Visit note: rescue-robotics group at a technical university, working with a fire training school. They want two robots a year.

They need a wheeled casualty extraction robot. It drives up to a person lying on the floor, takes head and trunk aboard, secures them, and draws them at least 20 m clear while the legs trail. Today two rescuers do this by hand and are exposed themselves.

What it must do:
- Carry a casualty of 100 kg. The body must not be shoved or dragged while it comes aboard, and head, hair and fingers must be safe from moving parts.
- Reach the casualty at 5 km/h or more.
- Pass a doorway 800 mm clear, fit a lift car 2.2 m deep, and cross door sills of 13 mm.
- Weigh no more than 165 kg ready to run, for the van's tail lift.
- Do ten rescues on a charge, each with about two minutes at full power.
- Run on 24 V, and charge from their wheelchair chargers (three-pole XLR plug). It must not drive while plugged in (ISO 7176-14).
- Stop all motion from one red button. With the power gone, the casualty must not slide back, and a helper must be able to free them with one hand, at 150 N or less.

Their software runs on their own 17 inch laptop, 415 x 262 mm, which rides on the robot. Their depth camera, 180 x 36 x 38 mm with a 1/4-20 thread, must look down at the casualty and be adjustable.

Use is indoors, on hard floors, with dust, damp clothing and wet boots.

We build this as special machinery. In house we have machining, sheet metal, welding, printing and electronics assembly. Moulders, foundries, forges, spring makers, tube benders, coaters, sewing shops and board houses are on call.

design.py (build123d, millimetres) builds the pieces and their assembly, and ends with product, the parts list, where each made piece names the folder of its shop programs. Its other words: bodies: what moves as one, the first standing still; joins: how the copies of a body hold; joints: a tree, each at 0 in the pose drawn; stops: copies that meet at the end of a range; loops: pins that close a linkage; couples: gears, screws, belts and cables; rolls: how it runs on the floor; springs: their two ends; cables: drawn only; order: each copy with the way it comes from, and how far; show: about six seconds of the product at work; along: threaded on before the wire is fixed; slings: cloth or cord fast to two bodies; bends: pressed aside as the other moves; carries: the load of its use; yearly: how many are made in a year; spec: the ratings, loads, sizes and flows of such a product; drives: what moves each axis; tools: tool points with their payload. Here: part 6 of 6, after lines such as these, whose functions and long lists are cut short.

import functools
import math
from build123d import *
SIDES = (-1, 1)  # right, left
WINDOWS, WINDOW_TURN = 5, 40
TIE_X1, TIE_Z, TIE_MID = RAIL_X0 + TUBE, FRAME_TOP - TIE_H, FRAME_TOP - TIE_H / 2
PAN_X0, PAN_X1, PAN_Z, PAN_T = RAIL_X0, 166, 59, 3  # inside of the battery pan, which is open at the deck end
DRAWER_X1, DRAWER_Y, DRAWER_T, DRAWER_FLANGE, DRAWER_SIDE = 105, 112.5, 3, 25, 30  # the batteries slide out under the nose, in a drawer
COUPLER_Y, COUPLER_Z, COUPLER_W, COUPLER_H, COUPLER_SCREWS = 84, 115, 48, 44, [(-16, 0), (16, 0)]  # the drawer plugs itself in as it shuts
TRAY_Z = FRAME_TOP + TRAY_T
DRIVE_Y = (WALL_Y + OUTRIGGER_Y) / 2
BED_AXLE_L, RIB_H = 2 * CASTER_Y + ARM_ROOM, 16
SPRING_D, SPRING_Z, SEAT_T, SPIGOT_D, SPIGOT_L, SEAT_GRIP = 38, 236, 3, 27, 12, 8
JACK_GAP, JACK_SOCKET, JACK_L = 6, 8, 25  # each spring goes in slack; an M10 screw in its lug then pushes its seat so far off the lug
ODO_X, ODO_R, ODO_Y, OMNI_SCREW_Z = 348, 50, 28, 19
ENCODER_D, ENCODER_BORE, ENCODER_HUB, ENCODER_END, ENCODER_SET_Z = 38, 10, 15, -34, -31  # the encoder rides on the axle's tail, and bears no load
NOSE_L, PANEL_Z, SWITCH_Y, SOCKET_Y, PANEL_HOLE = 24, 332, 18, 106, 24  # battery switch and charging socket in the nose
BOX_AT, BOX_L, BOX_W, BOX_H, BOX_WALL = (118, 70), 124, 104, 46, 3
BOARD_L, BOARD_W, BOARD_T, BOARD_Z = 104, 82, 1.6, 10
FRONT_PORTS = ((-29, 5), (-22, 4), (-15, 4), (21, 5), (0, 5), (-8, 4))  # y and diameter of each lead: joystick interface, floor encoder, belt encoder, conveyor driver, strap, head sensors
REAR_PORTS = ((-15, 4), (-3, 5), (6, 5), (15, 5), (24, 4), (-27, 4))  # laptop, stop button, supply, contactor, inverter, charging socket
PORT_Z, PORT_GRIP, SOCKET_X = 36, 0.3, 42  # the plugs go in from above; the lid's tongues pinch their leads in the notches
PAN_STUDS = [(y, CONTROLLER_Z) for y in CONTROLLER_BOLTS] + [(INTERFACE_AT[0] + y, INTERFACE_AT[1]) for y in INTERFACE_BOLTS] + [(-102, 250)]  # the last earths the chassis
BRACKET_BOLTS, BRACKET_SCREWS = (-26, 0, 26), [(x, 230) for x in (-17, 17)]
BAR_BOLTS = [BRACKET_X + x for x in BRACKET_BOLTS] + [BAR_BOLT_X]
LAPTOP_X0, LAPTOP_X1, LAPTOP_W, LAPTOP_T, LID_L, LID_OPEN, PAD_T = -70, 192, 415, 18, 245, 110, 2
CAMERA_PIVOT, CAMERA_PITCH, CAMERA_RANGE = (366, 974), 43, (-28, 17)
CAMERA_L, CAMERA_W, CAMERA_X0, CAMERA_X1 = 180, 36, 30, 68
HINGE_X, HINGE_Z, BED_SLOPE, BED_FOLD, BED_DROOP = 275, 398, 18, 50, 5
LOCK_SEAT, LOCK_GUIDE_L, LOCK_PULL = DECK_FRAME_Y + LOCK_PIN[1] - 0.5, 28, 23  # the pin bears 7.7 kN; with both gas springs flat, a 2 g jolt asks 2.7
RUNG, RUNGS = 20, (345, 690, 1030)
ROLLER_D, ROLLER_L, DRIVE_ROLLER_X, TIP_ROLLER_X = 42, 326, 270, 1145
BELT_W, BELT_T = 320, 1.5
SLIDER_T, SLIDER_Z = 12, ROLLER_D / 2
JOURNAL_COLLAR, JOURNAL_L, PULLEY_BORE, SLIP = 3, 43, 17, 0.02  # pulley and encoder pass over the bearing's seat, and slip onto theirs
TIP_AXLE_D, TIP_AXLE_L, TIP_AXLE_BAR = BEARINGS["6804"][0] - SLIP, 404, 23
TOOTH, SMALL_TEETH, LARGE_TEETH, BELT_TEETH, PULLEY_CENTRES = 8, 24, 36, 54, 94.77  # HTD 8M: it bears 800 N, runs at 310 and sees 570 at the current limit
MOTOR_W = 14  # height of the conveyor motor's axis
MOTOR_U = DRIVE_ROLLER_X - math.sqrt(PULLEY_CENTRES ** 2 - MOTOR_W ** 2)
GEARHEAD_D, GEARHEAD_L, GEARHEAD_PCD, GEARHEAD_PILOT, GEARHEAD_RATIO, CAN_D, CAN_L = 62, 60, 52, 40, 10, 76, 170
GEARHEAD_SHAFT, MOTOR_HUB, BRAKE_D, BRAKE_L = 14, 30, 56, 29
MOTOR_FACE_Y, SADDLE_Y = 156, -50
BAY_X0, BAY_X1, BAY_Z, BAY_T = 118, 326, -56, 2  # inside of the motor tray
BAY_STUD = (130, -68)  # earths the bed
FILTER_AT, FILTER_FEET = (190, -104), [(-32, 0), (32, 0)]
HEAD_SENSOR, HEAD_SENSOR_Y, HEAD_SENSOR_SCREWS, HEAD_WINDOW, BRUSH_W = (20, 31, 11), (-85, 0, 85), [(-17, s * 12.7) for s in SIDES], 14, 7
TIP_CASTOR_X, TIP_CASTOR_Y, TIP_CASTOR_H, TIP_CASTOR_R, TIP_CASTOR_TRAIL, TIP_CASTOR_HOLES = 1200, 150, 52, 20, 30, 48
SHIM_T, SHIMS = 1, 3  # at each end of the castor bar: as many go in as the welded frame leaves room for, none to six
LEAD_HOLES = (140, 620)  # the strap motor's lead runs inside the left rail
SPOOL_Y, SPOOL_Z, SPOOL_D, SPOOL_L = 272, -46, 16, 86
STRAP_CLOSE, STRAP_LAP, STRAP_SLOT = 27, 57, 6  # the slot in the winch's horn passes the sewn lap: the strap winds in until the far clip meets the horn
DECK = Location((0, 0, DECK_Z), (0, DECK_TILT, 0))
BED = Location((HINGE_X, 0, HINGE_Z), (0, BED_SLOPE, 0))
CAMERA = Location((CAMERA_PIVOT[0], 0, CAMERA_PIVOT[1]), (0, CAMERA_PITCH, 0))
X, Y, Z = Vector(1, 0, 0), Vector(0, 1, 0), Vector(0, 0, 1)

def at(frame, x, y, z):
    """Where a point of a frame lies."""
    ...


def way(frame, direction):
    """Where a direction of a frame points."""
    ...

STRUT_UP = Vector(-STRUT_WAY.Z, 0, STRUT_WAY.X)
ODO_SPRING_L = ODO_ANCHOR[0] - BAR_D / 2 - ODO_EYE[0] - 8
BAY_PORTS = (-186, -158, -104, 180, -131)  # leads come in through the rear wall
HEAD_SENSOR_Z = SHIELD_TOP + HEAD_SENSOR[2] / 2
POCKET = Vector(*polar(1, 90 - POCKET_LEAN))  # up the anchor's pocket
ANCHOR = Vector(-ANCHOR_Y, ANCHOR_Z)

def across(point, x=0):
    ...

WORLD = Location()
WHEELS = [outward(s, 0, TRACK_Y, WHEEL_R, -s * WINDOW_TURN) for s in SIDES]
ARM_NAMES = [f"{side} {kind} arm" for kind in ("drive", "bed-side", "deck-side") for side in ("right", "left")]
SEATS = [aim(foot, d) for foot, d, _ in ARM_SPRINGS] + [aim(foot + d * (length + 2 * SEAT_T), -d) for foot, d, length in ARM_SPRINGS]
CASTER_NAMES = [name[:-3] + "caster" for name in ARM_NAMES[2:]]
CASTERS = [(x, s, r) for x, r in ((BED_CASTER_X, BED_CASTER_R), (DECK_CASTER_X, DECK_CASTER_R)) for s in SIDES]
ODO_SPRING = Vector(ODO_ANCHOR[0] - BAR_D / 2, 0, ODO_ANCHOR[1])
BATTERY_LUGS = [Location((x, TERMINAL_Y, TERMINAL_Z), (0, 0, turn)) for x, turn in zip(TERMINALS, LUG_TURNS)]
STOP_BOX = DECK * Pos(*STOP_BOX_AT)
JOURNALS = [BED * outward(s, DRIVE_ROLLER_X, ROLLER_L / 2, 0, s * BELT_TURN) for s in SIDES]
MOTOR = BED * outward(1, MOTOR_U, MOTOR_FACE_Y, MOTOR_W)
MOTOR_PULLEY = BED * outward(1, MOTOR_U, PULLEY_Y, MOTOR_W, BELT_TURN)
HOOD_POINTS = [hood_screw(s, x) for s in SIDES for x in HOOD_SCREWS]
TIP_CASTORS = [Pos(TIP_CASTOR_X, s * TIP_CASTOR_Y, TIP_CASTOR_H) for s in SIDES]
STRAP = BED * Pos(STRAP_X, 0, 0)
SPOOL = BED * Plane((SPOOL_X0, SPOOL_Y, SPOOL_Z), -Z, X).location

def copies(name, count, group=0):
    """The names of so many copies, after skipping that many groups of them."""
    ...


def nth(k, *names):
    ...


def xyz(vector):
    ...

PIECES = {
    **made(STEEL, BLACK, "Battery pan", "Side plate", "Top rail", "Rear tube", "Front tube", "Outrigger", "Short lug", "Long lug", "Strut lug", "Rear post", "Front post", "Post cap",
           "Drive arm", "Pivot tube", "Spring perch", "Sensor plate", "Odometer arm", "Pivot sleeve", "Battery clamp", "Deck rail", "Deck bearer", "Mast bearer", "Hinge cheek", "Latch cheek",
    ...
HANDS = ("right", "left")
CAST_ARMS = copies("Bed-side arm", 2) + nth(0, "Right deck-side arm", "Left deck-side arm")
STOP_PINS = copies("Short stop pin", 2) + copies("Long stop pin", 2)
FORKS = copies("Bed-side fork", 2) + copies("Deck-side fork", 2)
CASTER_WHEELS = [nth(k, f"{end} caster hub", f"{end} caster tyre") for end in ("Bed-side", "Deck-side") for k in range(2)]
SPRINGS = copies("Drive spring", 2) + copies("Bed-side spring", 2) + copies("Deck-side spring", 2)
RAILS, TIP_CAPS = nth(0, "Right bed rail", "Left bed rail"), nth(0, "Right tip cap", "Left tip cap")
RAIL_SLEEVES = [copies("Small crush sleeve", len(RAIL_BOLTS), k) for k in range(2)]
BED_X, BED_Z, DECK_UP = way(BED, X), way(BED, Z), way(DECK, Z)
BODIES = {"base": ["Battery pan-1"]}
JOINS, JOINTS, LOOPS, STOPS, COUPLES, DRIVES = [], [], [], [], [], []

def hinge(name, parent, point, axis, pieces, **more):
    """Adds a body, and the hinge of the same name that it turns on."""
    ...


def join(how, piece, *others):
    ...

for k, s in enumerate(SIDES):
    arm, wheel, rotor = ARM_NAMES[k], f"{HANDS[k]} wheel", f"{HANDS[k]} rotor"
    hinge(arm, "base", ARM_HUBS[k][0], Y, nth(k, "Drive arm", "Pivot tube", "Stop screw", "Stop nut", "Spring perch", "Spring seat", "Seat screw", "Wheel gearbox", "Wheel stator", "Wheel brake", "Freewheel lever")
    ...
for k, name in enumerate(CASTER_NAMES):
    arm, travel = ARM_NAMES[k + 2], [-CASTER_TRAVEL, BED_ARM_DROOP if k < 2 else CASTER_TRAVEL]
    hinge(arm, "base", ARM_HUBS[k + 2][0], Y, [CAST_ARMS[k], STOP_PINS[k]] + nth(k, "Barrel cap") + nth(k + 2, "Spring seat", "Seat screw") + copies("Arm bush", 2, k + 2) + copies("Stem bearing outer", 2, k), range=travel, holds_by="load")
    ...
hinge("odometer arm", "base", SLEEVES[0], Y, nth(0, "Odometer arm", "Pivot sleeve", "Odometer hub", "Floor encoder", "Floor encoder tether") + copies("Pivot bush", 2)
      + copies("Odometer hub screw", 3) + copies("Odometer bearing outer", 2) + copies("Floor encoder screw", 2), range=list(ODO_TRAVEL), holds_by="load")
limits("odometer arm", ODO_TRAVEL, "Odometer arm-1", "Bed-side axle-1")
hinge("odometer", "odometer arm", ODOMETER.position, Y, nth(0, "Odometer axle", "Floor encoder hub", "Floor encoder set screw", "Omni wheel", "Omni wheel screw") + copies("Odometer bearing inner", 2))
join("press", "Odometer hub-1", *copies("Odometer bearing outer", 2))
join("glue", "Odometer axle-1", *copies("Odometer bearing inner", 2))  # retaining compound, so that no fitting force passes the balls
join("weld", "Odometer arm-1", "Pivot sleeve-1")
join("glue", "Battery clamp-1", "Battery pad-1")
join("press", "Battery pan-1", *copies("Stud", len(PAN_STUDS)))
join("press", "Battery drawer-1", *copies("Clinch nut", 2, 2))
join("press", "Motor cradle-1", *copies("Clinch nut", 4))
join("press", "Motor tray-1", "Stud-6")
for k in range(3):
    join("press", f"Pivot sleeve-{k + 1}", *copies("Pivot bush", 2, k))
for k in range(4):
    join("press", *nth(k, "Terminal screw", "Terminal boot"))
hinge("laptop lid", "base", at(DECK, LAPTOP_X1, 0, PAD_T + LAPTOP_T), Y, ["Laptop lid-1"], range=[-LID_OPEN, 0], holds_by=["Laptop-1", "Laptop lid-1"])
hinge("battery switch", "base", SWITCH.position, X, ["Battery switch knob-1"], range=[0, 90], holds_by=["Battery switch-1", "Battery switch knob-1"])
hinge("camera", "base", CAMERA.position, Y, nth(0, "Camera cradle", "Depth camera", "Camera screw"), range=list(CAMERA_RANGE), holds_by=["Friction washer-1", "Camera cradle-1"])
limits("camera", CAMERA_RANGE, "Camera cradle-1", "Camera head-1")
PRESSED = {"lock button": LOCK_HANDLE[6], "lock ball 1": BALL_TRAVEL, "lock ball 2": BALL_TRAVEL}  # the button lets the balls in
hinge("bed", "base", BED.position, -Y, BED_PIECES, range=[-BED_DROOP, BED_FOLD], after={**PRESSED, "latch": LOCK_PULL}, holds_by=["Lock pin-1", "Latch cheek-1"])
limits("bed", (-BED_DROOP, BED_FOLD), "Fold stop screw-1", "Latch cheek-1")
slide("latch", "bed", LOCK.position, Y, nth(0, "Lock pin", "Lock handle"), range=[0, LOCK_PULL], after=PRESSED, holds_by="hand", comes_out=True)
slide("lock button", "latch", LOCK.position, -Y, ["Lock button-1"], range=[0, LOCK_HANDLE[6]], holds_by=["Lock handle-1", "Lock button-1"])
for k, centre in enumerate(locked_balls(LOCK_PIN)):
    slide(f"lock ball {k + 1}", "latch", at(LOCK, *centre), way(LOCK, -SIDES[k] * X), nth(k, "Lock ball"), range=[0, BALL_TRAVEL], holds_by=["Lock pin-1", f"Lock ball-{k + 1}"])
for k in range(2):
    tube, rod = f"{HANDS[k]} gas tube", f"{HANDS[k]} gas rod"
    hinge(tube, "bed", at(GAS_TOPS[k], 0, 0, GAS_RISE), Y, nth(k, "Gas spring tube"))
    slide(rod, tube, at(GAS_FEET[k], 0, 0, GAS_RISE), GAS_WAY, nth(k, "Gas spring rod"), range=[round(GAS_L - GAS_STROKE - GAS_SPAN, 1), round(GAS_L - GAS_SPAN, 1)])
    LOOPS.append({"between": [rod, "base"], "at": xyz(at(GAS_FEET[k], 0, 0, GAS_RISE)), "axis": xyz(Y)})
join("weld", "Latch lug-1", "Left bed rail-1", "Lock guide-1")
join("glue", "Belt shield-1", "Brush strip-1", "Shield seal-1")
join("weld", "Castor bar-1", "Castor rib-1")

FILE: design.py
for k in range(2):
    castor = f"{HANDS[k]} tip castor"
    hinge(castor, "bed", TIP_CASTORS[k].position, Z, nth(k, "Tip castor fork"))
    hinge(castor + " wheel", castor, at(TIP_CASTORS[k], -TIP_CASTOR_TRAIL, 0, TIP_CASTOR_R - TIP_CASTOR_H), Y, nth(k, "Tip castor wheel"))

hinge("conveyor", "bed", at(BED, DRIVE_ROLLER_X, 0, 0), -Y, nth(0, "Drive roller", "Roller lagging", "Belt encoder hub", "Roller pulley") + [c for name in ("Roller key", "Journal spacer", "Roller bearing inner") for c in copies(name, 2)])
join("glue", "Drive roller-1", "Roller lagging-1")
hinge("tip roller", "bed", at(BED, TIP_ROLLER_X, 0, 0), -Y, ["Roller tube-1"] + copies("Tip bearing outer", 2))
hinge("motor pulley", "bed", MOTOR.position, -Y, nth(0, "Planet carrier", "Motor key", "Motor pulley", "Pulley screw"))
hinge("conveyor rotor", "bed", MOTOR.position, -Y, ["Conveyor armature-1"])
COUPLES += [{"follows": "tip roller", "drive": "conveyor", "between": ["Roller tube-1", "Roller lagging-1"], "belt": "Conveyor belt-1"},
            {"follows": "motor pulley", "drive": "conveyor", "ratio": LARGE_TEETH / SMALL_TEETH, "between": ["Motor pulley-1", "Roller pulley-1"], "belt": "Toothed belt-1"},
            {"follows": "conveyor rotor", "drive": "motor pulley", "ratio": GEARHEAD_RATIO, "between": ["Conveyor armature-1", "Planet carrier-1"], "unit": True}]
# 1.19 N m x 15 x 0.9 pulls 710 N at 2.1 A; 100 kg on the slope need 630 N, and 770 N to break away. The driver limits at 3.4 A
DRIVES.append({"joint": "conveyor", "by": ["Conveyor stator-1", "Conveyor armature-1"], "rated": 16, "peak": 26, "speed": 1600, "brake": True})

hinge("spool", "bed", SPOOL.position, BED_X, nth(0, "Strap motor shaft", "Spool", "Spool screw") + copies("Tail screw", 2))
# The strap is wound in until it lies on the body, its backing bending all along
hinge("strap", "bed", at(STRAP, *across(ANCHOR)), -BED_X, nth(0, "Strap backing", "Strap") + copies("Corner clip", 2), range=[0, STRAP_CLOSE], flexes="Strap backing-1")
COUPLES.append({"follows": "spool", "drive": "strap", "between": ["Spool-1", "Strap-1"], "belt": "Strap tail-1"})
# 1.8 N m at the spool, which turns 57 times as far, pulls 200 N at the current limit. The brake is the self-locking worm
DRIVES.append({"joint": "strap", "by": ["Strap motor-1", "Strap motor shaft-1"], "rated": 90, "peak": 100, "speed": 3.1, "brake": True})
join("glue", "Strap-1", "Strap backing-1", *copies("Corner clip", 2))
join("sew", "Strap-1", "Strap tail-1")
# The strap's eye hangs on the release pin, which only its balls keep in: its button and a pull open the loop, under load and without power
join("snap", "Release bush-1", "Release pin-1")
join("press", "Anchor housing-1", *copies("Release bush", 3))


def put(direction, travel, *pieces):
    return {"put": list(pieces), "from": xyz(Vector(direction).normalized()), "travel": travel}


def first(*pieces):
    return {"put": list(pieces)}


def group(name, *steps):
    return {"group": name, "steps": list(steps)}


def each_side(travel, *names, count=1, inward=False):
    """Steps that bring pieces in along y, on the right and then on the left."""
    return [put((-s if inward else s) * Y, travel, *copies(name, count, k)) for name in names for k, s in enumerate(SIDES)]


def bearing(direction, travel, name, k):
    return put(direction, travel, *nth(k, name + " inner", name + " outer"))


def seat_steps(k):
    return [put(way(SEATS[k], Z), 20, f"{name}-{k + 1}") for name in ("Spring seat", "Seat screw")]


def spring_steps(k):
    """On an arm: seat, spring, and the loose seat for its other end."""
    return seat_steps(k) + [put(way(SEATS[k], Z), 20, name) for name in (SPRINGS[k], f"Jack seat-{k + 1}")]


def jack_steps(k):
    return [put(way(SEATS[k], Z), travel, f"{name}-{k + 1}") for name, travel in (("Jack screw", JACK_L), ("Jack nut", 8))]


def bush_steps(name, k):
    return [put(s * Y, 20, copy) for s, copy in zip(SIDES, copies(name, 2, k))]


def caster_steps(k):
    """Builds a caster on its arm, and slides that onto its axle."""
    name, out = CASTER_NAMES[k], CASTERS[k][1] * Y
    return [group(name + " wheel", first(*CASTER_WHEELS[k]), bearing(out, 20, "Caster bearing", 2 * k), put(-out, 45, f"Wheel spacer-{k + 1}"), bearing(-out, 20, "Caster bearing", 2 * k + 1)),
            group(name, first(FORKS[k]), put(Z, 20, f"Caster stem-{k + 1}"), put(-Z, 120, f"@{name} wheel"), put(-Z, 100, *copies("Fork spacer", 2, k)), put(out, 85, f"Caster axle-{k + 1}"), put(-out, 20, f"Caster nut-{k + 1}")),
            group(ARM_NAMES[k + 2], first(CAST_ARMS[k]), *bush_steps("Arm bush", k + 2), put(-out, 65, STOP_PINS[k]), bearing(-Z, 60, "Stem bearing", 2 * k + 1), put(-Z, 50, f"Stem spacer-{k + 1}"),
                  bearing(-Z, 20, "Stem bearing", 2 * k), put(-Z, 80, "@" + name), put(Z, 25, f"Stem washer-{k + 1}"), put(Z, 25, f"Stem nut-{k + 1}"), put(Z, 20, f"Barrel cap-{k + 1}"), *spring_steps(k + 2)),
            put(out, 60, "@" + ARM_NAMES[k + 2]), put(out, 10, f"Axle washer-{k + 1}"), put(out, 25, f"Axle screw-{k + 1}"), *jack_steps(k + 2)]


ORDER = [
    first("Battery pan-1"), *each_side(30, "Side plate", "Top rail"), put(Z, 40, "Rear tube-1", "Front tube-1"), *each_side(50, "Outrigger", "Short lug", "Long lug", "Deck-side axle", "Axle rib"), *each_side(30, "Drawer lug", count=2),
    put(X, 30, *copies("Strut lug", 2)), put(Z, 30, *copies("Rear post", 2), *copies("Front post", 2)), put(Z, 20, *copies("Post cap", 4)),
    put(X, 60, *copies("Sensor plate", 2)), put(-X, 20, *copies("Stud", len(PAN_STUDS))), put(-X, 40, "Drawer plug-1"), put(X, 15, *copies("Connector screw", 2, 1)),
    put(X, 120, "Wheel controller-1", "Joystick interface-1"), put(X, 15, "Earth lug-1"), put(X, 15, *copies("Stud nut", len(PAN_STUDS))),
    group("odometer hub", first("Odometer hub-1"), bearing(-Y, 15, "Odometer bearing", 0), bearing(Y, 15, "Odometer bearing", 1), put(Y, 60, "Odometer axle-1"),
          put(-Y, 40, *nth(0, "Floor encoder", "Floor encoder tether", "Floor encoder hub")), put(-Y, 35, *copies("Floor encoder screw", 2)), put(-X, 20, "Floor encoder set screw-1")),
    group("odometer", first("Odometer arm-1"), put(Y, 40, "Pivot sleeve-1"), *bush_steps("Pivot bush", 0), put(-Y, 60, "@odometer hub"), put(Y, 15, *copies("Odometer hub screw", 3)),
          put(Y, 40, "Omni wheel-1"), put(-X, 60, "Omni wheel screw-1"), put(Y, 150, "Sensor bar-1"), *each_side(105, "Odometer spacer")),
    put(X, 270, "@odometer"), put(X, 30, "Sensor bar-2", "Sensor bar-3"), *each_side(20, "Sensor bar screw", count=3), put(Z, 40, "Odometer spring-1"), *caster_steps(2), *caster_steps(3)]
for k, s in enumerate(SIDES):
    ORDER += [group(ARM_NAMES[k], first(f"Drive arm-{k + 1}"), put(Y, 100, f"Pivot tube-{k + 1}"), *bush_steps("Arm bush", k),
                    put(Z, 40, *nth(k, "Wheel gearbox", "Output shaft", "Wheel stator", "Wheel armature", "Wheel brake", "Freewheel lever")), put(-Z, 20, *copies("Gearbox screw", 4, k))),
              put(-Z, 300, "@" + ARM_NAMES[k]), put(-s * Y, 30, f"Stop screw-{k + 1}"), put(s * Y, 14, f"Stop nut-{k + 1}")]
ORDER += [put(-Y, BED_AXLE_L, "Bed-side axle-1"), *caster_steps(0), *caster_steps(1)]
for k in range(2):
    ORDER += [group(f"{HANDS[k]} strut", first(f"Spring perch-{k + 1}"), *spring_steps(k)), put(STRUT_UP, 120, f"@{HANDS[k]} strut"), put(Z, 20, *copies("Perch screw", 2, k)), *jack_steps(k)]
ORDER += [
    group("drawer", first("Battery drawer-1"), put(-Z, 10, *copies("Clinch nut", 2, 2)), put(X, 20, "Drawer socket-1"), put(-X, 15, *copies("Connector screw", 2)), put(Z, 220, *copies("Battery", 2)),
          put(Z, 20, "Battery pad-1"), put(Z, 20, "Battery clamp-1"), put(Z, 20, *copies("Clamp screw", 2)),  # all steel is in, and each terminal is covered, before the link closes the pack
          put(Z, 20, *copies("Battery lug", 2)), put(Z, 30, *copies("Terminal screw", 2, 1)), put(Z, 25, *copies("Terminal boot", 2, 1)), put(Z, 20, "Battery cut-out-1"), put(Z, 30, *copies("Terminal screw", 2)), put(Z, 25, *copies("Terminal boot", 2))),
    put(-X, 350, "@drawer"), put(-X, 15, *copies("Drawer screw", 4)),
    {"put": ["Electrics tray-1"], "path": [[0, 0, 90], [0, -320, 0]]}, put(Z, 15, *copies("Tray screw", 4)), put(Z, 80, "Inverter-1", "Fuse block-1", "Contactor-1", "Control box-1"), put(Z, 50, *copies("Module screw", 10)),
    put(Z, 40, "Control board-1"), put(Z, 40, *copies("Board screw", 4)), put(Z, 20, "Control lid-1"), put(Z, 15, *copies("Lid screw", 4)),
    put(Z, 200, "Right mudguard-1", "Left mudguard-1"), put(Z, 200, "Right shroud-1", "Left shroud-1"), *each_side(20, "Shroud screw", count=4),
    group("nose", first("Nose cover-1"), put(X, 45, "Battery switch-1", "Battery switch knob-1", "Charge socket-1"), put(-X, 15, *copies("Switch screw", 2), *copies("Socket screw", 2))), put(-X, 50, "@nose"), put(-X, 40, *copies("Nose screw", 2))]
for k, s in enumerate(SIDES):
    out = s * Y
    ORDER += [put(way(WHEELS[k], X), 10, f"Wheel key-{k + 1}"), put(out, 50, f"Wheel hub-{k + 1}"), put(out, 10, f"Hub washer-{k + 1}"), put(out, 20, f"Hub screw-{k + 1}"),
              group(f"{HANDS[k]} wheel", first(f"Rim-{k + 1}"), put(-out, 80, f"Tyre-{k + 1}"), put(-out, 20, f"Rim ring-{k + 1}"), put(-out, 20, *copies("Ring screw", WINDOWS, k))),
              put(out, 90, f"@{HANDS[k]} wheel"), put(out, 35, *copies("Wheel screw", WINDOWS, k)), put(out, 15, f"Hub cap-{k + 1}")]
ORDER += [
    group("deck", first("Deck rail-1"), put(Y, 30, *copies("Deck bearer", 2), "Mast bearer-1"), put(Y, 30, "Deck rail-2"), put(-Y, 20, "Hinge cheek-1"), put(Y, 20, "Latch cheek-1"), *each_side(45, "Hinge boss"),
          put(DECK_UP, 35, *copies("Large crush sleeve", 4), *copies("Mast foot", 2)), *each_side(20, "Bar stay", "Bracket lug", "Guard bar"), put(DECK_UP, 50, *copies("Bar bracket", 2)), put(DECK_UP, 20, *copies("Bracket screw", 4)),
          *each_side(40, "Bar screw", count=len(BRACKET_BOLTS)), *each_side(40, "Bar end screw"), *each_side(11.5, "Bar nut", count=len(BAR_BOLTS), inward=True), put(DECK_UP, 110, "Deck plate-1"), put(DECK_UP, 20, *copies("Plate screw", 2)),
          put(DECK_UP, 20, "Stop box-1", "Stop box lid-1", "Stop button-1"), put(-DECK_UP, 20, *copies("Stop box screw", 2)),
          *[put(way(DECK, end * X), 15, f"Bar plug-{k + 1}", f"Bar plug-{k + 3}", f"Frame plug-{k + 1}", f"Frame plug-{k + 3}") for k, end in enumerate(SIDES)]),
    put(DECK_UP, 100, "@deck"), put(DECK_UP, 50, *copies("Deck screw", 4)), put(Z, 100, *copies("Lower post", 2)), put(Z, 70, *copies("Upper post", 2)),
    *each_side(30, "Post sleeve", count=2, inward=True),
    *each_side(45, "Foot screw", "Post screw", count=2), *each_side(11.5, "Foot nut", "Post nut", count=2, inward=True), put(Z, 75, "Camera head-1"), put(-Y, 115, *copies("Head screw", 2)), put(Y, 15, *copies("Head nut", 2)),
    group("camera", first("Camera cradle-1"), put(way(CAMERA, Z), 120, "Depth camera-1"), put(Y, 15, "Camera screw-1")), put(X, 50, "@camera"), put(Z, 40, *copies("Friction washer", 2)), put(-Y, 80, "Pitch screw-1"), put(Y, 15, "Pitch nut-1"),
    group("right block", first("Bearing block-1"), bearing(Y, 15, "Roller bearing", 0)), group("left block", first("Bearing block-2"), bearing(-Y, 15, "Roller bearing", 1)),
    group("drive roller", first("Drive roller-1"), put(Y, ROLLER_L + JOURNAL_L + 5, "Roller lagging-1"), *[put(way(JOURNALS[k], X), 10, f"Roller key-{k + 1}") for k in range(2)], put(-Y, 45, "Belt encoder hub-1", "Belt encoder-1", "Belt encoder tether-1"), put(Y, 45, "Roller pulley-1"),
          *each_side(20, "Journal spacer"), put(-Y, 20, "@right block"), put(Y, 20, "@left block"), put(-Y, 20, *copies("Belt encoder screw", 2))),
    group("tip roller", first("Roller tube-1"), bearing(-Y, 15, "Tip bearing", 0), put(Y, TIP_AXLE_L, "Tip axle-1"), bearing(Y, 45, "Tip bearing", 1), *each_side(55, "Tip spacer"),
          put(-Y, 50, TIP_CAPS[0]), put(Y, 50, TIP_CAPS[1]), put(BED_X, 80, *copies("Tension screw", 2))),
    group("conveyor motor", first("Motor cradle-1"), put(BED_Z, 10, *copies("Clinch nut", 4)), put(-Y, 60, *nth(0, "Conveyor gearhead", "Planet carrier", "Conveyor stator", "Conveyor armature", "Conveyor brake")), put(Y, 20, *copies("Gearhead screw", 4)),
          put(way(MOTOR_PULLEY, X), 10, "Motor key-1"), put(Y, 35, "Motor pulley-1"), put(way(MOTOR_PULLEY, Y), 30, "Pulley screw-1")),
    group("castor bar", first("Castor bar-1"), put(Z, 20, "Castor rib-1"), put(-Z, 20, "Sill skid-1"), *[put(-Z, 62, *copies(name, 2)) for name in ("Skid washer", "Skid screw")],
          *[put(-Z, 20, *nth(k, "Tip castor plate", "Tip castor fork", "Tip castor wheel")) for k in range(2)], put(-Z, 70, *copies("Tip castor screw", 8))),
    group("winch", first("Winch housing-1"), put(-BED_X, 25, "Strap gearbox-1", "Strap motor-1", "Strap encoder-1", "Strap motor shaft-1"), put(BED_X, 95, *copies("Strap motor screw", 4)), put(BED_X, 90, "Spool-1"), put(-BED_Z, 30, "Spool screw-1")),
    group("anchor", first("Anchor housing-1"), put(-BED_X, 20, "Release bush-1"), put(BED_X, 30, "Release bush-2"), put(BED_X, 12, "Release bush-3")),
    group("shield", first("Belt shield-1"), put(-BED_Z, 10, "Shield seal-1", "Brush strip-1"), put(BED_Z, 15, *copies("Head sensor", 3)), put(BED_Z, 20, *copies("Head sensor screw", 6))),
    group("strap", first("Strap backing-1"), put(BED_X, 50, "Strap-1"), put(-BED_X, 60, *copies("Corner clip", 2))),
    group("bed", first(RAILS[0]), put(Y, 30, *copies("Bed rung", 3), "Motor tray-1"), put(Y, 30, RAILS[1]), put(BED_X, 10, *copies("Thrust pad", 2)), put(-BED_Z, 40, "Latch lug-1", *copies("Gas spring lug", 2)), put(Y, 30, "Lock guide-1"), put(-Y, 45, "Pivot sleeve-2"), put(Y, 45, "Pivot sleeve-3"),
          *[put(s * Y, 35, *RAIL_SLEEVES[k]) for k, s in enumerate(SIDES)], put(BED_Z, 80, *copies("Tray side", 2)),
          *bush_steps("Pivot bush", 1), *bush_steps("Pivot bush", 2), put(-BED_Z, 15, "Stud-6"), put(BED_Z, 15, "Earth lug-2"), put(BED_Z, 15, "Stud nut-6"),
          put(BED_Z, 30, "Slider board-1"), put(BED_Z, 10, *copies("Side strip", 2)), put(BED_Z, 50, *copies("Strip screw", 6)), put(-BED_Z, 15, *copies("Strip nut", 6)), put(BED_Z, 10, *copies("Strip patch", 2)),
          put(BED_Z, 90, "@drive roller"), *each_side(45, "Block screw", count=2), put(BED_X, 50, *copies("Take-up spring", 2)), put(BED_X, 15, *copies("Thrust cup", 2)), put(BED_X, 50, "@tip roller"), *each_side(20, "Tip cap screw"), {"put": ["Conveyor belt-1"], "in_place": "threaded"},
          {"put": ["@shield"], "path": [xyz(BED_X * -80), xyz(BED_Z * 120)]}, put(-BED_Z, 15, *copies("Shield screw", 4)), {"put": ["Conveyor driver-1"], "path": [xyz(Y * 12), xyz(BED_Z * 90)]}, put(BED_Z, 90, "Mains filter-1"), put(BED_Z, 90, *copies("Bay screw", 4)),
          put(-BED_X, 15, *copies("Gland", 5)), put(BED_X, 10, *copies("Gland nut", 5)), put(-Y, 6, *copies("Grommet", 2)),
          put(BED_Z, 100, "@conveyor motor"), put(-BED_Z, 10, *copies("Cradle washer", 4)), put(-BED_Z, 15, *copies("Cradle screw", 4)),
          {"put": ["Toothed belt-1"], "in_place": "wound"},  # endless: it hangs on the drive roller before that goes in, and is slipped over the motor's pulley here
          put(BED_Z, 90, "Hood-1"), *[put(way(BED, normal), 15, name) for k, (_, normal) in enumerate(HOOD_POINTS) for name in nth(k, "Hood washer", "Hood screw")],
          put(-Z, 80, "@castor bar"), *[put(-BED_X, 60, *copies("Castor bar shim", 2, k)) for k in range(SHIMS)], *each_side(10, "Castor bar washer", count=2), *each_side(50, "Castor bar screw", count=2),
          put(-Y, 30, "@anchor"), put(Y, 130, "@winch"), *each_side(60, "Housing screw", count=2), *each_side(12, "Housing nut", count=2, inward=True),
          put(way(BED, across(POCKET)), 70, "@strap"), put(BED_X, 100, *nth(0, "Release pin", "Release handle", "Release button")), {"put": ["Strap tail-1"], "in_place": "wound"}, put(-BED_Z, 30, *copies("Tail screw", 2))),
    put(X, 160, "@bed"), put(Z, 30, *copies("Hinge spacer", 2)), *each_side(80, "Hinge pin"),
    put(BED_X, 80, "Fold stop washer-1"), put(-Y, 40, "Fold stop screw-1"), put(Y, 15, "Fold stop nut-1"), put(Y, 55, *BODIES["latch"], "Lock button-1", *copies("Lock ball", 2)),
    *each_side(10, "Gas spring washer", inward=True),  # the gas springs go in with the bed folded and locked, where they are at full length
    *[put(-s * Y, 25, *nth(k, "Gas spring tube", "Gas spring rod", "Gas spring stud"), f"Gas spring stud-{k + 3}") for k, s in enumerate(SIDES)],
    *[put(s * Y, 12, f"Gas spring nut-{k + 1}", f"Gas spring nut-{k + 3}") for k, s in enumerate(SIDES)],
    put(DECK_UP, 10, *copies("Laptop pad", 2)), put(DECK_UP, 20, "Laptop-1", "Laptop lid-1")]


def lead(d, colour, *corners, ease=4):
    """A cable along straight runs, its corners eased over so many diameters. A corner on no body is a loop that hangs free."""
    points = [Vector(point) for _, point in corners]
    runs = [b - a for a, b in zip(points, points[1:])]
    through = [(corners[0][0], points[0], runs[0])]
    for k, (before, after) in enumerate(zip(runs, runs[1:])):
        reach = min(ease * d, before.length / (2 if k else 1.05), after.length / (2 if k + 2 < len(runs) else 1.05))
        if corners[k + 1][0]:
            through += [(corners[k + 1][0], points[k + 1] + run.normalized() * end * reach, run) for end, run in zip(SIDES, (before, after))]
    through.append((corners[-1][0], points[-1], runs[-1]))
    return {"d": d, "finish": f"{colour} rubber", "through": [[body, xyz(p), xyz(run.normalized())] for k, (body, p, run) in enumerate(through) if not k or (p - through[k - 1][1]).length > 0.5]}


def along(body, frame, *points):
    return [(body, at(frame, *p)) for p in points]


def base(*points):
    return along("base", WORLD, *points)


def port(end, k):
    """Up from a plug on the control board, and out through its notch; end -1 is the rear. The laptop's plug lies on its side."""
    y, board = BOX_AT[1] + (FRONT_PORTS if end > 0 else REAR_PORTS)[k][0], TRAY_Z + BOARD_Z + BOARD_T
    x, out = BOX_AT[0] + end * SOCKET_X, BOX_AT[0] + end * (BOX_L / 2 + 46 - 16 * (end < 0))
    start = [(x + 12, y, board + 6), (x + 3, y, board + 6), (x - 8, y, TRAY_Z + PORT_Z)] if (end, k) == (-1, 0) else [(x, y, board + 6), (x, y, TRAY_Z + PORT_Z)]
    return base(*start, (out, y, TRAY_Z + PORT_Z))


def between_bosses(y):
    return 0.8 * y


def over_hinge(y, z=HINGE_Z):
    """A slack loop behind the bed, between the hinge bosses; it ends in line with a port of the motor tray."""
    return base((HINGE_X - 4, between_bosses(y), z)) + [(None, (HINGE_X + 20, between_bosses(y), HINGE_Z - 44))] + along("bed", BED, (62, y, -14), (86, y, 0))


def to_bed(k, y, z):
    """From a front plug of the control board up under the deck, across, and over the hinge."""
    out = port(1, k)
    x, start, _ = out[-1][1]
    return out + base((x, start, z), (x, between_bosses(y), z)) + over_hinge(y, z)


def to_drawer(k, y):
    """From a battery's lug forward over the lids, and down to the drawer's socket."""
    start, bend = (at(BATTERY_LUGS[k], 0, along_lug, 4.5) for along_lug in (23, 36))
    return base(start, *[bend] * (k == 0), (DRAWER_X1 + 37, bend.Y, start.Z), (DRAWER_X1 + 37, bend.Y, 215), (DRAWER_X1 + 17, y, 175), (DRAWER_X1 + 17, y, COUPLER_Z + COUPLER_H / 2))


def from_drawer(y, x, to_y):
    """From the drawer's plug up, and back under the tray to its window."""
    z = TIE_Z + 4
    return base((PAN_X1 - 12, y, COUPLER_Z + COUPLER_H / 2), (PAN_X1 - 12, y, z), (x + 50, to_y + 8, z), (x, to_y, z))


# Supply rails
# 24 V, two 55 Ah batteries through the 150 A cut-out, the drawer's connector and the battery switch, 16 mm2 to the fuse block's live and negative buses.
#   ahead of the switch: charging socket (15 A fuse, 2 x 2.5 mm2), so that the robot charges switched off. The charger's plug grounds the socket's third pin,
#   whose lead to the board holds the contactor open and inhibits the wheel controller, without software (ISO 7176-14).
#   live bus: control board (5 A fuse, 2 x 1 mm2) and the contactor, which feeds the switched bus.
#   switched bus: wheel controller (100 A fuse, 2 x 10 mm2; 90 A peak) and inverter (60 A fuse, 2 x 10 mm2; 42 A peak). The contactor's lead has a third core to it:
#   the board charges the bus through 47 ohm before it closes the contactor, and reads it, so that it will not arm while the open contactor leaves the bus live.
#   The stop button's first contact feeds the contactor's coil, the precharge and the strap's bridge. Its second feeds the inverter's remote input and the wheel controller's
#   on/off input. Either alone stops wheels and conveyor; their brakes fall in, and the release pin frees the strap.
# 240 V AC, 6 A, inverter: mains filter, conveyor driver (3 x 0.75 mm2; 5.7 A rms at the peak). Chassis and bed each have an earth wire with a stud of its own.
# 5 V, 1 A, the board's regulator: microcontroller, floor, belt and strap encoders. 5 V USB, laptop: depth camera.
# Loads
#   wheel motors (45 A peak) and brakes (0.7 A): wheel controller, one four-core lead each, 2 x 4 and 2 x 0.5 mm2.
#   wheel controller's bus: joystick interface, which it feeds, and which the board switches on, inhibits and steers by one six-core lead.
#   conveyor motor (240 V DC, 3.4 A peak) and brake (0.06 A), five cores with earth: conveyor driver, commanded through the board's optocouplers by a 300 V lead.
#   head sensors (24 V, 0.1 A), each feeding the next: unless all three are clear and their lead is whole, the board's gate blocks uphill pulses, and the base is stopped.
#   strap motor (limited to 0.94 A, and its current read) and its encoder: the board's bridge and inputs, by a six-core lead inside the left rail.
#   other encoders, stop button, laptop: one lead each to a keyed plug on the board.
CABLES = [
    lead(7, "red", *to_drawer(0, COUPLER_Y + 11)),
    lead(7, "black", *to_drawer(1, COUPLER_Y - 11)),
    lead(7, "red", *from_drawer(COUPLER_Y + 11, -2, 56), *base((-2, 56, 343), (-50, 9, 343), (-165, 9, 343))),
    lead(7, "red", *base((-165, 27, 326), (-108, 27, 326), (-84, 44, 326), (-72, 44, 326))),
    lead(7, "black", *from_drawer(COUPLER_Y - 11, 40, 40), *base((40, 40, 378), (-50, 40, 378), (-50, 40, 342))),
    *[lead(7, "red", *base((-72, y, 330), (-99, y, 330))) for y in (60, 82)],
    lead(3.5, "red", *base((-165, 9, 320), (-145, 9, 320), (-100, 14, 318), (-84, 37, 318), (-72, 39, 318))),
    lead(5, "black", *base((-179, SOCKET_Y, 326), (-72, SOCKET_Y, 326))),
    lead(4, "black", *port(-1, 5), *base((10, 22, 365), (-150, 22, 365), (-160, SOCKET_Y - 6, 345), (-165, SOCKET_Y, 336), (-179, SOCKET_Y, 336))),
    lead(4, "black", *port(-1, 4), *base((14, 94, 385), (14, 20, 385), (14, -2, 385))),
    *[lead(6, colour, *base((x, 35, 324), (x, -2, 324))) for colour, x in (("red", -66), ("black", -58))],
    *[lead(6, colour, *base((x, 35, 328), (x, y, 328), (20, y, 328), (70, y, 348), (245, y, 348), (245, y + 31, 225), (219, y + 31, 225))) for colour, x, y in (("red", -34, 13), ("black", -43, 5))],
    lead(3, "#7ab428", *base((155, -84, 330), (236, -84, 330), (236, PAN_STUDS[-1][0], 210), (171, PAN_STUDS[-1][0], 210), (171, PAN_STUDS[-1][0], 232))),
    lead(3, "#7ab428", *along("bed", BED, (BAY_STUD[0] + 18, BAY_STUD[1], BAY_Z + 2), (160, BAY_STUD[1], BAY_Z + 2), (178, BAY_STUD[1], -48), (178, FILTER_AT[1] + 22, -48))),
    *[lead(9, "black", *base((219, s * 40, 175), (266, s * 40, 175), (266, s * 58, 310), (266, s * 114, 310)), *along(arm, WORLD, (250, s * DRIVE_Y, 310), (250, s * DRIVE_Y, 260))) for s, arm in zip(SIDES, ARM_NAMES)],
    lead(5, "black", *port(-1, 2), *base((2, 76, 328), (-28, 76, 328))),
    lead(5, "black", *port(-1, 3), *base((0, 132, 335), (-118, 132, 335), (-118, 100, 335))),
    lead(5, "black", *port(-1, 1), *base((26, 67, 402), (-202, -49, 402)), *along("base", STOP_BOX, (-56, -24, 2))),
    lead(4, "black", *port(-1, 0), *base((20, 55, 420)), *along("base", DECK, (-108, 125, -60), (-108, 125, 11), (LAPTOP_X0, 125, 11))),
    lead(5, "black", *port(1, 0), *base((252, -72, 320), (252, -72, 120), (203, -72, 120))),
    lead(5, "black", *base((203, -28, 120), (244, -28, 120), (244, -26, 225), (219, -26, 225))),
    lead(4, "grey", *port(1, 1), *base((292, -24, 275), (292, -24, 130)), *along("odometer arm", WORLD, (300, -24, 90), (ODO_X - 42, -24, ODO_R + 8), (ODO_X - ENCODER_D / 2, -24, ODO_R + 4))),
    lead(4, "grey", *to_bed(2, BAY_PORTS[0], HINGE_Z - 4), *along("bed", BED, (245, BAY_PORTS[0], 0))),
    lead(5, "black", *to_bed(3, BAY_PORTS[1], HINGE_Z + 2), *along("bed", BED, (142.5, BAY_PORTS[1], 0), (142.5, BAY_PORTS[1], -18))),
    lead(5, "black", *to_bed(4, BAY_PORTS[3], HINGE_Z), *along("bed", BED, (LEAD_HOLES[0], BAY_PORTS[3], 0), (LEAD_HOLES[0], 225, 0), (190, 219, 6), (570, 219, 6), (LEAD_HOLES[1], 225, 0), (LEAD_HOLES[1], 184, 0), (650, 174, SPOOL_Z), (686, 174, SPOOL_Z))),
    lead(6, "black", *base((155, BAY_PORTS[2], 350), (195, BAY_PORTS[2], 350), (235, between_bosses(BAY_PORTS[2]), HINGE_Z)), *over_hinge(BAY_PORTS[2]), *along("bed", BED, (141.5, BAY_PORTS[2], 0), (141.5, BAY_PORTS[2], -42), (FILTER_AT[0] - 25, BAY_PORTS[2], -42))),
    lead(4, "grey", *to_bed(5, BAY_PORTS[4], HINGE_Z - 10), *along("bed", BED, (144, BAY_PORTS[4], 0), (166, -122, HEAD_SENSOR_Z), (283, -122, HEAD_SENSOR_Z), (283, HEAD_SENSOR_Y[0] - HEAD_SENSOR[1] / 2, HEAD_SENSOR_Z))),
    *[lead(4, "grey", *along("bed", BED, (283, a + HEAD_SENSOR[1] / 2, HEAD_SENSOR_Z), (283, b - HEAD_SENSOR[1] / 2, HEAD_SENSOR_Z))) for a, b in zip(HEAD_SENSOR_Y, HEAD_SENSOR_Y[1:])],
    lead(6, "black", *along("bed", BED, (186, -126, -42), (186, -135, -42))),
    lead(7, "black", *along("bed", BED, (MOTOR_U + 14, -139.5, BAY_Z + 38), (MOTOR_U + 14, -139.5, MOTOR_W), (MOTOR_U + 14, MOTOR_FACE_Y - GEARHEAD_L - CAN_L - BRAKE_L, MOTOR_W))),
    lead(3.5, "black", *along("camera", CAMERA, (CAMERA_X1, 10, -36), (CAMERA_X1 + 32, 14, -36)), *base((404, 32, 840), (356, 42, 756), (340, 70, 660), (332, 130, 548), (322, 200, 482)),
         *along("base", DECK, (290, 226, 11), (170, 226, 11), (170, LAPTOP_W / 2, 11)), ease=15),
]

LOADING_RUN = 500

product = {
    "name": "Casualty extraction robot",
    "yearly": 2,
    "pieces": PIECES,
    "bodies": BODIES,
    "joins": JOINS,
    "joints": JOINTS,
    "loops": LOOPS,
    "stops": STOPS,
    "couples": COUPLES,
    "drives": DRIVES,
    "slings": [["Strap tail-1", "strap", "bed"]],
    "bends": [["Strap-1", "Anchor housing-1"], ["Strap-1", "Release pin-1"]],  # the webbing bends over the pocket's lip, and its eye stays on the pin
    "springs": [{"copy": SPRINGS[k], "from": [ARM_NAMES[k], xyz(at(SEATS[k], 0, 0, SEAT_T))], "to": ["base", xyz(at(SEATS[k + 6], 0, 0, SEAT_T))]} for k in range(6)]
    + [{"copy": "Odometer spring-1", "from": ["base", xyz(ODO_SPRING)], "to": ["odometer arm", xyz(ODO_SPRING - X * ODO_SPRING_L)]}],
    "rolls": {"along": [1, 0, 0], "wheels": [[f"{hand} wheel", f"Tyre-{k + 1}"] for k, hand in enumerate(HANDS)] + [[name + " wheel", wheel[1]] for name, wheel in zip(CASTER_NAMES, CASTER_WHEELS)]
              + [["odometer", "Omni wheel-1"]] + [[f"{hand} tip castor wheel", f"Tip castor wheel-{k + 1}"] for k, hand in enumerate(HANDS)]},
    "tools": [{"on": "Slider board-1", "at": xyz(at(BED, RUNGS[1], 0, SLIDER_Z)), "payload_kg": 100}],
    "carries": [{"on": ["Slider board-1"], "newtons": 981}],
    "cables": CABLES,
    "order": ORDER,
    "show": [{"move": {"camera": CAMERA_RANGE[0]}, "seconds": 0.6},
             {"move": {"roll": LOADING_RUN, "conveyor": math.degrees(LOADING_RUN / (ROLLER_D / 2 + BELT_T)), "camera": 0}, "seconds": 2.2, "steady": True},
             {"move": {"strap": STRAP_CLOSE}, "seconds": 1},
             {"move": {"roll": 0}, "seconds": 1.2},
             {"move": {"strap": 0, **PRESSED}, "seconds": 0.6},
             {"move": {"latch": LOCK_PULL}, "seconds": 0.2},
             {"move": {"bed": BED_FOLD}, "seconds": 1.2},
             {"move": {"latch": 0}, "seconds": 0.2},
             {"move": dict.fromkeys(PRESSED, 0), "seconds": 0.1}],
    "spec": {"grams": 130000, "volts": 24},
}
